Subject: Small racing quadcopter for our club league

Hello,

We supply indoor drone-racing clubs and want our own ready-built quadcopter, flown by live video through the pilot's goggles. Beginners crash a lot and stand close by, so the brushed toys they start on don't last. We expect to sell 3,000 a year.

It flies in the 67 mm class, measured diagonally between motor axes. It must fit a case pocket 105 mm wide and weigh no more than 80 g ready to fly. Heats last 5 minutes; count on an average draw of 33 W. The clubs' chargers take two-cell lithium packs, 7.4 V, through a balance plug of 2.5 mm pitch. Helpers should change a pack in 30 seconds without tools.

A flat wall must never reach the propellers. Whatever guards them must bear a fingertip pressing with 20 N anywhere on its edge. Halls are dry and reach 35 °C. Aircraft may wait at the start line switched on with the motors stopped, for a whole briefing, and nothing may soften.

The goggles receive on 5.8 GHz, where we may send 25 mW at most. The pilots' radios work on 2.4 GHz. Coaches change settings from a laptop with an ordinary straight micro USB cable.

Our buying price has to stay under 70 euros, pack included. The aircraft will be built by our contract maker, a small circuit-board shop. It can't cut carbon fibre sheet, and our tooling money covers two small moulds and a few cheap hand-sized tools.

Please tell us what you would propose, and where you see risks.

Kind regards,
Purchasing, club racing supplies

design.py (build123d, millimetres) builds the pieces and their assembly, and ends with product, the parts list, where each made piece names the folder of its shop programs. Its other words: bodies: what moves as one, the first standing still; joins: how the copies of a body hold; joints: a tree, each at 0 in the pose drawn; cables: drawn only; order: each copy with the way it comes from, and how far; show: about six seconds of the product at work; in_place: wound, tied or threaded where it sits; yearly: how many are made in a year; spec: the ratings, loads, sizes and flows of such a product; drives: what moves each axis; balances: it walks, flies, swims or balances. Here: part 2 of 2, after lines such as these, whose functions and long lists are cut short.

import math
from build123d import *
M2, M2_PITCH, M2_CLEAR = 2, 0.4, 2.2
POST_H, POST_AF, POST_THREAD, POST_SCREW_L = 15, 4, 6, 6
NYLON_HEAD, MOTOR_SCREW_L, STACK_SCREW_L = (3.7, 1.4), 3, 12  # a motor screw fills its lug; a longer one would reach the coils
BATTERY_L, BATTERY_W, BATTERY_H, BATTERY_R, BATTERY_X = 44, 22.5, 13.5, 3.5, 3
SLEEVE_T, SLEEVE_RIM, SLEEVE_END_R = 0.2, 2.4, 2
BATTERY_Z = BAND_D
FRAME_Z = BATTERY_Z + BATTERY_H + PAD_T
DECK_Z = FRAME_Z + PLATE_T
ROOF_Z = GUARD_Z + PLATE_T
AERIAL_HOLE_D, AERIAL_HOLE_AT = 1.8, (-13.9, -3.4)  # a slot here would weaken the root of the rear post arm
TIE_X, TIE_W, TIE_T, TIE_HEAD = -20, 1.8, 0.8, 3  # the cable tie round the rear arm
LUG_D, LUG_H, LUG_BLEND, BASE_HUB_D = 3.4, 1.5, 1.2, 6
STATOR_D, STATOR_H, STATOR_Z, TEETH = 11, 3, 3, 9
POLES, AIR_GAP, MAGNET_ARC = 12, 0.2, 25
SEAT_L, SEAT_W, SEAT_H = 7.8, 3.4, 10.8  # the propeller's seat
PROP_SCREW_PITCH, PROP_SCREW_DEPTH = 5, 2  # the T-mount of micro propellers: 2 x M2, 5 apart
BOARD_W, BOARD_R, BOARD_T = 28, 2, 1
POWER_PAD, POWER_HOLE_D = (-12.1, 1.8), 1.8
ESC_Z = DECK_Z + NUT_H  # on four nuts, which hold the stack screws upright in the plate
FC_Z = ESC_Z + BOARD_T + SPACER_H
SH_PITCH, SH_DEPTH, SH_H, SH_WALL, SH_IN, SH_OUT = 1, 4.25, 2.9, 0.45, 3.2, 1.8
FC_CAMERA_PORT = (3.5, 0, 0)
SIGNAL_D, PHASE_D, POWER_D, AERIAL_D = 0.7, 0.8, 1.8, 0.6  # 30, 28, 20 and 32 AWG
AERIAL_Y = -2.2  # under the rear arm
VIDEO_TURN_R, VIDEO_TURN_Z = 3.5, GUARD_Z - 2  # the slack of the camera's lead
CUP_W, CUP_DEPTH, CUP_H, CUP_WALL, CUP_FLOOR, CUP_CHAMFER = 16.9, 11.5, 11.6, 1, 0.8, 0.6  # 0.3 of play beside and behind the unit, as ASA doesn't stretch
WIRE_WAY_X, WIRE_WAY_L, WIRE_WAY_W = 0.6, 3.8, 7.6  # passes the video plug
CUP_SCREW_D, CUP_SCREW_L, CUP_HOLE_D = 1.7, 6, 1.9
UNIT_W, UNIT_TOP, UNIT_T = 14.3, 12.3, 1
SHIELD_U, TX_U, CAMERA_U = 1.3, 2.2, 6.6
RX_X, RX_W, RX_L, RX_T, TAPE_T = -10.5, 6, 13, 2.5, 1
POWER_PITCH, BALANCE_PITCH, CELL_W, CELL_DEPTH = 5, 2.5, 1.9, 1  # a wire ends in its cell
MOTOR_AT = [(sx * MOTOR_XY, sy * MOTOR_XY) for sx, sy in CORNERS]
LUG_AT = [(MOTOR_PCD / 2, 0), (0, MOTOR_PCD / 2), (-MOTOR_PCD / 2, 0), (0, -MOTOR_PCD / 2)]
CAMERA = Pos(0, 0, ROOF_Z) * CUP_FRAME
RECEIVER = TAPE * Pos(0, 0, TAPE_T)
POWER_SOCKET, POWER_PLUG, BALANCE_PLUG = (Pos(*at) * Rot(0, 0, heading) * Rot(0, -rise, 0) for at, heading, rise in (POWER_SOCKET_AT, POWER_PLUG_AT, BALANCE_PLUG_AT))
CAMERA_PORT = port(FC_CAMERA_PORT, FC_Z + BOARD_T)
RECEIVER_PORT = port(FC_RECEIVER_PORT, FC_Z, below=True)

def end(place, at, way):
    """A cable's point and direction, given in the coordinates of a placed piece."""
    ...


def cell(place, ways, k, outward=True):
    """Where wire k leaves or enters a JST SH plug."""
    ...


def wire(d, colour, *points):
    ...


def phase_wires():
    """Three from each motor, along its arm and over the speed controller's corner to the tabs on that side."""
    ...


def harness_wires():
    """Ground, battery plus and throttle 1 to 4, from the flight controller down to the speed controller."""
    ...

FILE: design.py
def video_wires():
    """5 V, ground, video to the overlay and video back, through the guard plate's window and the cup's floor.
    They are 45 long, so that the top can be held clear while the plug goes in; the slack lies in one turn under the window, 3 clear of the blades."""
    wires, front, rear = [], FC_CAMERA_PORT[0] + SH_OUT, WIRE_WAY_X - VIDEO_TURN_R
    for k, colour in enumerate(("red", "black", "white", "yellow")):
        start = cell(CAMERA_PORT, 4, k)
        y, r = start[0][1], VIDEO_TURN_R + (0.5 - k // 2) * PHASE_D  # bundled two by two
        z = VIDEO_TURN_Z + (k % 2 - 0.5) * PHASE_D
        wires.append(wire(SIGNAL_D, colour, start, [(front + r, VIDEO_TURN_R + y / 2, z - 2), (0, 1, 0.35)], [(front, VIDEO_TURN_R + r, z - 0.3), (-1, 0, 0.1)],
                          [(rear, VIDEO_TURN_R + r, z), (-1, 0, 0)], [(rear - r, VIDEO_TURN_R, z), (0, -1, 0)], [(rear, VIDEO_TURN_R - r, z), (1, 0, 0)],
                          [(WIRE_WAY_X, y, ROOF_Z + 1), (0, 0, 1)], end(CAMERA, (TX_U + UNIT_T + SIGNAL_D / 2, y, CUP_FLOOR + 3), (0, 0, 1))))
    return wires


def receiver_wires():
    """Ground, serial data and 5 V round the board's rear edge, and the aerial, a quarter wave long.
    It goes down through its hole in the motor plate and is tied under the arm: the 9 that are free beyond the tie end 5 short of blades and bell."""
    wires = []
    for k, colour in enumerate(("black", "white", "red")):
        start = cell(RECEIVER_PORT, 3, k)
        (x, y, z), finish = start[0], end(RECEIVER, (-RX_W / 2, start[0][1], RX_T / 2), (1, 0, 0))
        r = (finish[0][2] - z) / 2
        wires.append(wire(SIGNAL_D, colour, start, [(x - 0.9, y, z), (-1, 0, 0)], [(x - 0.9 - r, y, z + r), (0, 0, 1)], [(x - 0.9, y, z + 2 * r), (1, 0, 0)], finish))
    under, (x, y) = FRAME_Z - AERIAL_D / 2, AERIAL_HOLE_AT
    return wires + [wire(AERIAL_D, "black", end(RECEIVER, (-RX_W / 2, y, RX_T / 2), (-1, 0, 0)), [(-15.6, y, FC_Z + 1.2), (0, 0, -1)], [(-BOARD_W / 2 - 0.4, y, ESC_Z), (0.3, 0, -1)],
                         [(x, y, FRAME_Z + 0.4), (0, 0, -1)], [(x - 2, y + 0.3, under - 1.3), (-1, 0.3, 0)], [(TIE_X, AERIAL_Y, under), (-1, 0, 0)], [(TIE_X - 8, -AERIAL_Y, under - 0.5), (-1, 0.8, -0.1)])]


def power_wires():
    """The pack's lead, 60 long and lying in a bow; the aircraft's, from the speed controller's pads along the deck and through the tie to its socket; the balance lead."""
    rear, wires, lying = BATTERY_X - BATTERY_L / 2 + SLEEVE_T, [], DECK_Z + POWER_D / 2
    for side, colour in ((1, "red"), (-1, "black")):
        rise, apart, y = side * POWER_PITCH / 2, side * 0.7 * POWER_D, side * POWER_PAD[1]  # the key lets the plug in only when it is turned end over end, which brings red to red
        bow = [[(x, across, z + apart), way] for x, across, z, way in ((-23.5, -15.5, 9, (-0.3, -1, 0.25)), (-31.5, -23, 11.5, (-1, 0, 0)), (-41, -15, 10.5, (-0.55, 1, -0.1)), (-47, -0.5, 11.5, (-0.5, 1, 0.25)))]
        wires.append(wire(POWER_D, colour, [(rear, -7.5, BATTERY_Z + BATTERY_H / 2 + apart), (-1, -0.5, 0)], *bow, end(POWER_PLUG, (CELL_DEPTH, 0, rise), (1, 0, 0))))
        wires.append(wire(POWER_D, colour, [(-BOARD_W / 2, y, lying), (-1, 0, 0)], [(TIE_X, y, lying), (-1, 0.2 * (side < 0), 0)], end(POWER_SOCKET, (0, 0, -rise), (1, 0, 0)), end(POWER_SOCKET, (CELL_DEPTH, 0, -rise), (1, 0, 0))))
    for k, colour in zip((-1, 0, 1), ("red", "blue", "black")):
        finish = end(BALANCE_PLUG, (CELL_DEPTH, 0, k * BALANCE_PITCH), (1, 0, 0))
        wires.append(wire(PHASE_D, colour, [(rear, -5.5, BATTERY_Z + BATTERY_H - 4 + k * 0.9), (-1, 0, 0)], finish))
    return wires


# ---------------------------------------------------------------- product

def copies(name, first, last=None):
    return [f"{name}-{k}" for k in range(first, (last or first) + 1)]


def stator_of(n):
    return [f"Motor base-{n}", f"Motor stator core-{n}", f"Motor windings-{n}", *copies("Motor bearing outer ring", 2 * n - 1, 2 * n)]


def bell_of(n):
    return [f"Motor bell cap-{n}", f"Motor flux ring-{n}", f"Motor shaft-{n}", f"Motor shaft washer-{n}", f"Motor shaft clip-{n}",
            *copies("Motor bearing inner ring", 2 * n - 1, 2 * n), *copies("Motor magnet", POLES * (n - 1) + 1, POLES * n)]


def bought(name, material, finish, grams, **more):
    return {"bought": name, "material": material, "finish": finish, "grams": grams, **more}


def tapped(at, z0, z1):
    return {"male": False, "d": M2, "pitch": M2_PITCH, "from": [*at, z0], "to": [*at, z1]}


def put(pieces, way, travel):
    return {"put": pieces, "from": list(way), "travel": travel}


MOTOR = "brushless outrunner motor 1103, 10000 KV, 2S, 6 A, sensorless, magnets N42SH, shaft 1.5"
VIDEO = "FPV camera unit VM275T, 600 TVL, 120 degrees, with 5.8 GHz 25 mW transmitter and dipole, 5 V 0.28 A"
PACK = "lithium polymer battery 2S, 7.4 V, 0.5 Ah, 30C, with XT30 plug and balance lead"
ROTOR_NAMES = ["front right rotor", "rear right rotor", "rear left rotor", "front left rotor"]
PROPELLERS = ["Propeller CCW-1", "Propeller CW-1", "Propeller CCW-2", "Propeller CW-2"]
HANDS = [1, -1, 1, -1]
CAMERA_UNIT = ["Camera board-1", "Video transmitter board-1", *copies("Channel button", 1, 2), "Lens holder-1", "Lens barrel-1", "Lens glass-1", "Antenna feed-1", "Antenna sleeve-1"]
ABOVE, BELOW = (0, 0, 1), (0, 0, -1)
TORQUE_PER_AMP = 60 / (2 * math.pi * 10000)  # N m, from 10000 rpm a volt

product = {
    "name": "Mini FPV racing quadcopter",
    "yearly": 3000,
    "pieces": {
        "Motor plate": {"folder": "motor_plate", "material": "FR4", "finish": "#232426 plastic"},
        "Guard plate": {"folder": "guard_plate", "material": "FR4", "finish": "#232426 plastic"},
        "Propeller CCW": {"folder": "propeller_ccw", "material": "PA6", "finish": "#fa3c28 plastic"},
        "Propeller CW": {"folder": "propeller_cw", "material": "PA6", "finish": "#fa3c28 plastic"},
        "Camera cup": {"folder": "camera_cup", "material": "ASA", "finish": "#1e1f22 plastic"},
        "Speed controller board": {"folder": "speed_controller", "material": "FR4", "finish": "black plastic"},
        "Flight controller board": {"folder": "flight_controller", "material": "FR4", "finish": "black plastic"},
        "Insulator": {"folder": "insulator", "material": "PET", "finish": "#1440c8 plastic"},
        "Battery pad": {"folder": "battery_pad", "material": "foam", "finish": "black rubber"},
        "Receiver tape": {"folder": "receiver_tape", "material": "foam", "finish": "black rubber"},
        "Post": bought("hexagon standoff M2 x 15, female-female, 4 across flats, nylon", "PA6", "black plastic", 0.2,
                       threads=[tapped((0, 0), 0, POST_THREAD), tapped((0, 0), POST_H, POST_H - POST_THREAD)]),
        "Post screw": bought("pan head screw M2 x 6, cross recess, nylon", "PA6", "black plastic", 0.04, threads=[{**tapped((0, 0), 0, -POST_SCREW_L), "male": True}]),
        "Motor screw with thread lock": {"bought": "ISO7045 M2x3", "finish": "zinc steel"},
        "Stack screw": bought("pan head screw M2 x 12, cross recess, nylon", "PA6", "black plastic", 0.06, threads=[{**tapped((0, 0), 0, -STACK_SCREW_L), "male": True}]),
        "Stack nut": bought("ISO4032 M2", "PA6", "black plastic", 0.02),
        "Stack spacer": bought("round spacer M2 x 5, bore 2.2, outside 4, nylon", "PA6", "black plastic", 0.05),
        "Cup screw": {"bought": f"TAPPING {CUP_SCREW_D}x{CUP_SCREW_L}", "finish": "blackened steel"},
        "Motor base": bought(MOTOR, "aluminium 6061-T6", "#c8141e paint", 0.3, threads=[tapped(at, 0, LUG_H) for at in LUG_AT]),
        "Motor stator core": bought(MOTOR, "electrical steel", "#3a4038 paint", 0.94),
        "Motor windings": bought(MOTOR, "copper", "copper", 0.46),
        "Motor bearing outer ring": bought(MOTOR, "bearing steel 100Cr6", "steel", 0.09),
        "Motor bearing inner ring": bought(MOTOR, "bearing steel 100Cr6", "steel", 0.03),
        "Motor bell cap": bought(MOTOR, "aluminium 6061-T6", "#c8141e paint", 0.4, threads=[tapped((s * PROP_SCREW_PITCH / 2, 0), SEAT_H, SEAT_H - PROP_SCREW_DEPTH) for s in (1, -1)]),
        "Motor flux ring": bought(MOTOR, "mild steel S235", "blackened steel", 0.77),
        "Motor magnet": bought(MOTOR, "neodymium", "nickel", 0.029),
        "Motor shaft": bought(MOTOR, "stainless steel 420", "steel", 0.2),
        "Motor shaft washer": bought(MOTOR, "brass C260", "brass", 0.005),
        "Motor shaft clip": bought(MOTOR, "spring steel", "blackened steel", 0.01),
        "Harness socket": bought("JST SH socket SM06B-SRSS-TB, 6 ways, 1 A", "PA6", "#d8b48c plastic", 0.1),
        "Harness plug": bought("JST SH plug SHR-06V-S-B, 6 ways, 1 A", "PBT", "white plastic", 0.06),
        "Video socket": bought("JST SH socket SM04B-SRSS-TB, 4 ways, 1 A", "PA6", "#d8b48c plastic", 0.07),
        "Video plug": bought("JST SH plug SHR-04V-S-B, 4 ways, 1 A", "PBT", "white plastic", 0.04),
        "Receiver socket": bought("JST SH socket SM03B-SRSS-TB, 3 ways, 1 A", "PA6", "#d8b48c plastic", 0.06),
        "Receiver plug": bought("JST SH plug SHR-03V-S-B, 3 ways, 1 A", "PBT", "white plastic", 0.03),
        "Camera board": bought(VIDEO, "FR4", "black plastic", 0.65),
        "Video transmitter board": bought(VIDEO, "FR4", "black plastic", 0.85),
        "Channel button": bought(VIDEO, "PA6", "grey plastic", 0.02),
        "Lens holder": bought(VIDEO, "PC", "black plastic", 0.2),
        "Lens barrel": bought(VIDEO, "aluminium 6061-T6", "black paint", 0.7),
        "Lens glass": bought(VIDEO, "glass", "#2c2452 plastic", 0.2),
        "Antenna feed": bought(VIDEO, "copper", "copper", 0.2),
        "Antenna sleeve": bought(VIDEO, "brass under heat-shrink", "black rubber", 0.6),
        "Glue bead": bought("neutral-cure silicone resin adhesive, grey, for 200 C", "resin", "#7d8b9b plastic", 0.08),
        "Receiver": bought("2.4 GHz micro receiver module, serial output, 5 V 0.03 A, in a sleeve", "FR4", "black plastic", 0.7),
        "Battery cells": bought(PACK, "lithium polymer", "aluminium", 25.2),
        "Battery sleeve": bought(PACK, "PVC", "#0f7df0 plastic", 0.8),
        "Power plug": bought("XT30 connector with socket contacts, 15 A, on the battery's lead", "PA6", "#f0c81e plastic", 1.2),
        "Balance plug": bought("JST XH housing XHP-3 with contacts, on the battery's balance lead", "PA6", "white plastic", 0.3),
        "Power socket": bought("XT30 connector with pin contacts, 15 A, and 20 AWG silicone lead", "PA6", "#f0c81e plastic", 1.4),
        "Cable tie": bought("cable tie 1.8 x 60, nylon, cut short", "PA6", "black plastic", 0.06),
        "Battery band": bought("elastic band, 1 mm, clear, 100 round when free", "TPU", "clear", 0.1),
    },
    "bodies": {"frame": [], **{name: [*bell_of(n), PROPELLERS[n - 1]] for n, name in enumerate(ROTOR_NAMES, 1)}},
    "joins": [
        # Each hub's four ribs are tighter than moulding and damp can open the bore, and carry thrust and torque by their grip
        *[[propeller, f"Motor shaft-{n}", "press"] for n, propeller in enumerate(PROPELLERS, 1)],
        ["Insulator-1", "Motor plate-1", "glue"], ["Battery pad-1", "Motor plate-1", "glue"],
        ["Receiver tape-1", "Flight controller board-1", "glue"], ["Receiver-1", "Receiver tape-1", "glue"],
        ["Harness socket-1", "Speed controller board-1", "solder"],
        *[[socket, "Flight controller board-1", "solder"] for socket in ("Harness socket-2", "Video socket-1", "Receiver socket-1")],
        # The plugs hold by the friction of housing and contacts, and pull out by hand
        *[[f"{kind} plug-{n}", f"{kind} socket-{n}", "press"] for kind, n in (("Harness", 1), ("Harness", 2), ("Video", 1), ("Receiver", 1))],
        ["Glue bead-1", "Camera cup-1", "glue"], ["Glue bead-1", "Camera board-1", "glue"],
        ["Cable tie-1", "Motor plate-1", "tie"],
        # The bands are not knotted but stretched by a third over the hooks, and press the pack to its pad with about 20 N
        *[[band, held, "tie"] for band in copies("Battery band", 1, 2) for held in ("Motor plate-1", "Battery sleeve-1")],
    ],
    "joints": [{"name": name, "type": "hinge", "on": "frame", "moves": name, "at": [x, y, DECK_Z + STATOR_Z], "axis": [0, 0, hand]}
               for name, (x, y), hand in zip(ROTOR_NAMES, MOTOR_AT, HANDS)],
    # Direct drive: 3 A a motor is within what the pack gives for good, and full throttle at 55000 rpm takes 2.7; 6 A flow for the tenth of a second in which a rotor speeds up
    "drives": [{"joint": name, "by": [f"Motor stator core-{n}", f"Motor flux ring-{n}"], "rated": round(3 * TORQUE_PER_AMP, 4), "peak": round(6 * TORQUE_PER_AMP, 4), "speed": 55000 * 6}
               for n, name in enumerate(ROTOR_NAMES, 1)],
    "balances": True,
    # Rails
    #   VBAT 7.4 V, 15 A for good and 24.4 A at the peak: pack -> XT30 pair -> 20 AWG leads -> plated holes J1, J2 of the speed controller -> its planes; 0.4 A goes up the harness, behind a 1 A fuse
    #     The 30C pack gives twice its 15 A for some seconds, as such packs do. The motor rail has no fuse: each controller takes the power off a stalled rotor
    #     The XT30 pair is rated 15 A, and 30 A in bursts; it carries 4.5 A on average and 11.2 A at full throttle
    #     As a racing pack this one has no cut-off of its own: the flight controller measures it, and its firmware warns on the pilot's screen
    #     The speed controller loses about 3.4 W at full throttle and 1.2 W in a hover, and needs the propellers' air to shed it: in their wash it warms by 45 C at most
    #   3.3 V, 0.05 A: linear regulator on the speed controller, for its four controllers
    #   5 V, 1 A: step-down converter on the flight controller, for camera unit and receiver
    #   3.3 V, 0.15 A: linear regulator on the flight controller, for processor, overlay chip and inertial sensor
    # Loads and inputs
    #   each motor: three half bridges of the speed controller (6 A at the motor's peak, 10 A at most), three phase wires; its back-EMF comes back on the same wires, so it has no encoder or brake
    #   throttles 1 to 4: DShot from the flight controller, in the six-wire harness
    #   camera and transmitter: four-wire video lead; receiver: three-wire lead; the inertial sensor lies on the flight controller
    #   stop: the radio's arming switch or loss of its signal stops the motors; pulling the XT30 plug cuts everything
    # Phase wires are soldered through plated holes, and are drawn ending on their pads
    # The battery wires lie on the deck; their bared ends run under the board's edge and are hooked up through their holes, and are left out
    "cables": [*phase_wires(), *harness_wires(), *video_wires(), *receiver_wires(), *power_wires()],
    "order": [
        {"put": ["Motor plate-1"]},
        put(copies("Stack screw", 1, 4), BELOW, 15),
        put(copies("Stack nut", 1, 4), ABOVE, 12),
        put(["Insulator-1"], ABOVE, 5),
        put(["Battery pad-1"], BELOW, 5),
        *[step for n in range(1, 5) for step in (put(stator_of(n) + bell_of(n), ABOVE, 20), put(copies("Motor screw with thread lock", 4 * n - 3, 4 * n), BELOW, 6))],
        {"group": "speed controller", "steps": [{"put": ["Speed controller board-1"]}, put(["Harness socket-1"], ABOVE, 5), put(["Harness plug-1"], (0, 1, 0), SH_IN + 0.1)]},
        put(["@speed controller"], ABOVE, 15),
        put(["Power socket-1"], ABOVE, 15),  # it comes with the speed controller, on its two soldered wires
        put(copies("Stack spacer", 1, 4), ABOVE, 10),
        {"group": "flight controller", "steps": [{"put": ["Flight controller board-1"]}, put(["Harness socket-2", "Video socket-1"], ABOVE, 5), put(["Receiver socket-1"], BELOW, 5)]},
        put(["@flight controller"], ABOVE, 12),
        put(copies("Stack nut", 5, 8), ABOVE, 5),  # each is locked with a dot of varnish
        put(["Harness plug-2"], (0, 1, 0), 5),
        put(["Receiver plug-1"], (-1, 0, 0), 5),  # while the receiver still hangs free on its lead
        put(["Receiver tape-1"], ABOVE, 4),
        put(["Receiver-1"], ABOVE, 4),
        {"put": ["Cable tie-1"], "in_place": "tied"},
        put(copies("Post", 1, 4), ABOVE, 10),
        put(copies("Post screw", 1, 4), BELOW, 8),
        {"group": "top", "steps": [
            {"put": ["Guard plate-1"]},
            put(["Camera cup-1"], ABOVE, 5),
            put(copies("Cup screw", 1, 3), BELOW, 8),
            put(CAMERA_UNIT, end(CAMERA, (0, 0, 0), ABOVE)[1], 14),
            {"put": ["Glue bead-1"], "in_place": "poured"}]},
        put(["Video plug-1"], (1, 0, 0), SH_IN + 0.1),  # it hangs on the camera's lead, threaded through the cup's floor, which lets the top be held 28 above its place
        put(["@top"], ABOVE, 15),
        put(copies("Post screw", 5, 8), ABOVE, 8),
        put(PROPELLERS, ABOVE, 10),  # about 35 N each; the shaft's end stands on a 2.5 pin through the plate's relief hole, so that the bearings take none of it
        put(["Battery cells-1", "Battery sleeve-1"], BELOW, 15),
        put(["Power plug-1", "Balance plug-1"], BELOW, 15),  # they come with the pack, on its leads
        {"put": copies("Battery band", 1, 2), "in_place": "tied"},
    ],
    "show": [{"move": dict(zip(ROTOR_NAMES, turns)), "seconds": 1.5, "steady": steady} for turns, steady in (
        ((360, 360, 360, 360), False), ((1440, 1440, 1440, 1440), True), ((2880, 2160, 2880, 2160), True), ((3960, 3600, 4320, 3240), True))],
    "spec": {"grams": 77, "size": [None, 94, None], "volts": 7.4, "watts": 33, "run_hours": 5 / 60},
}
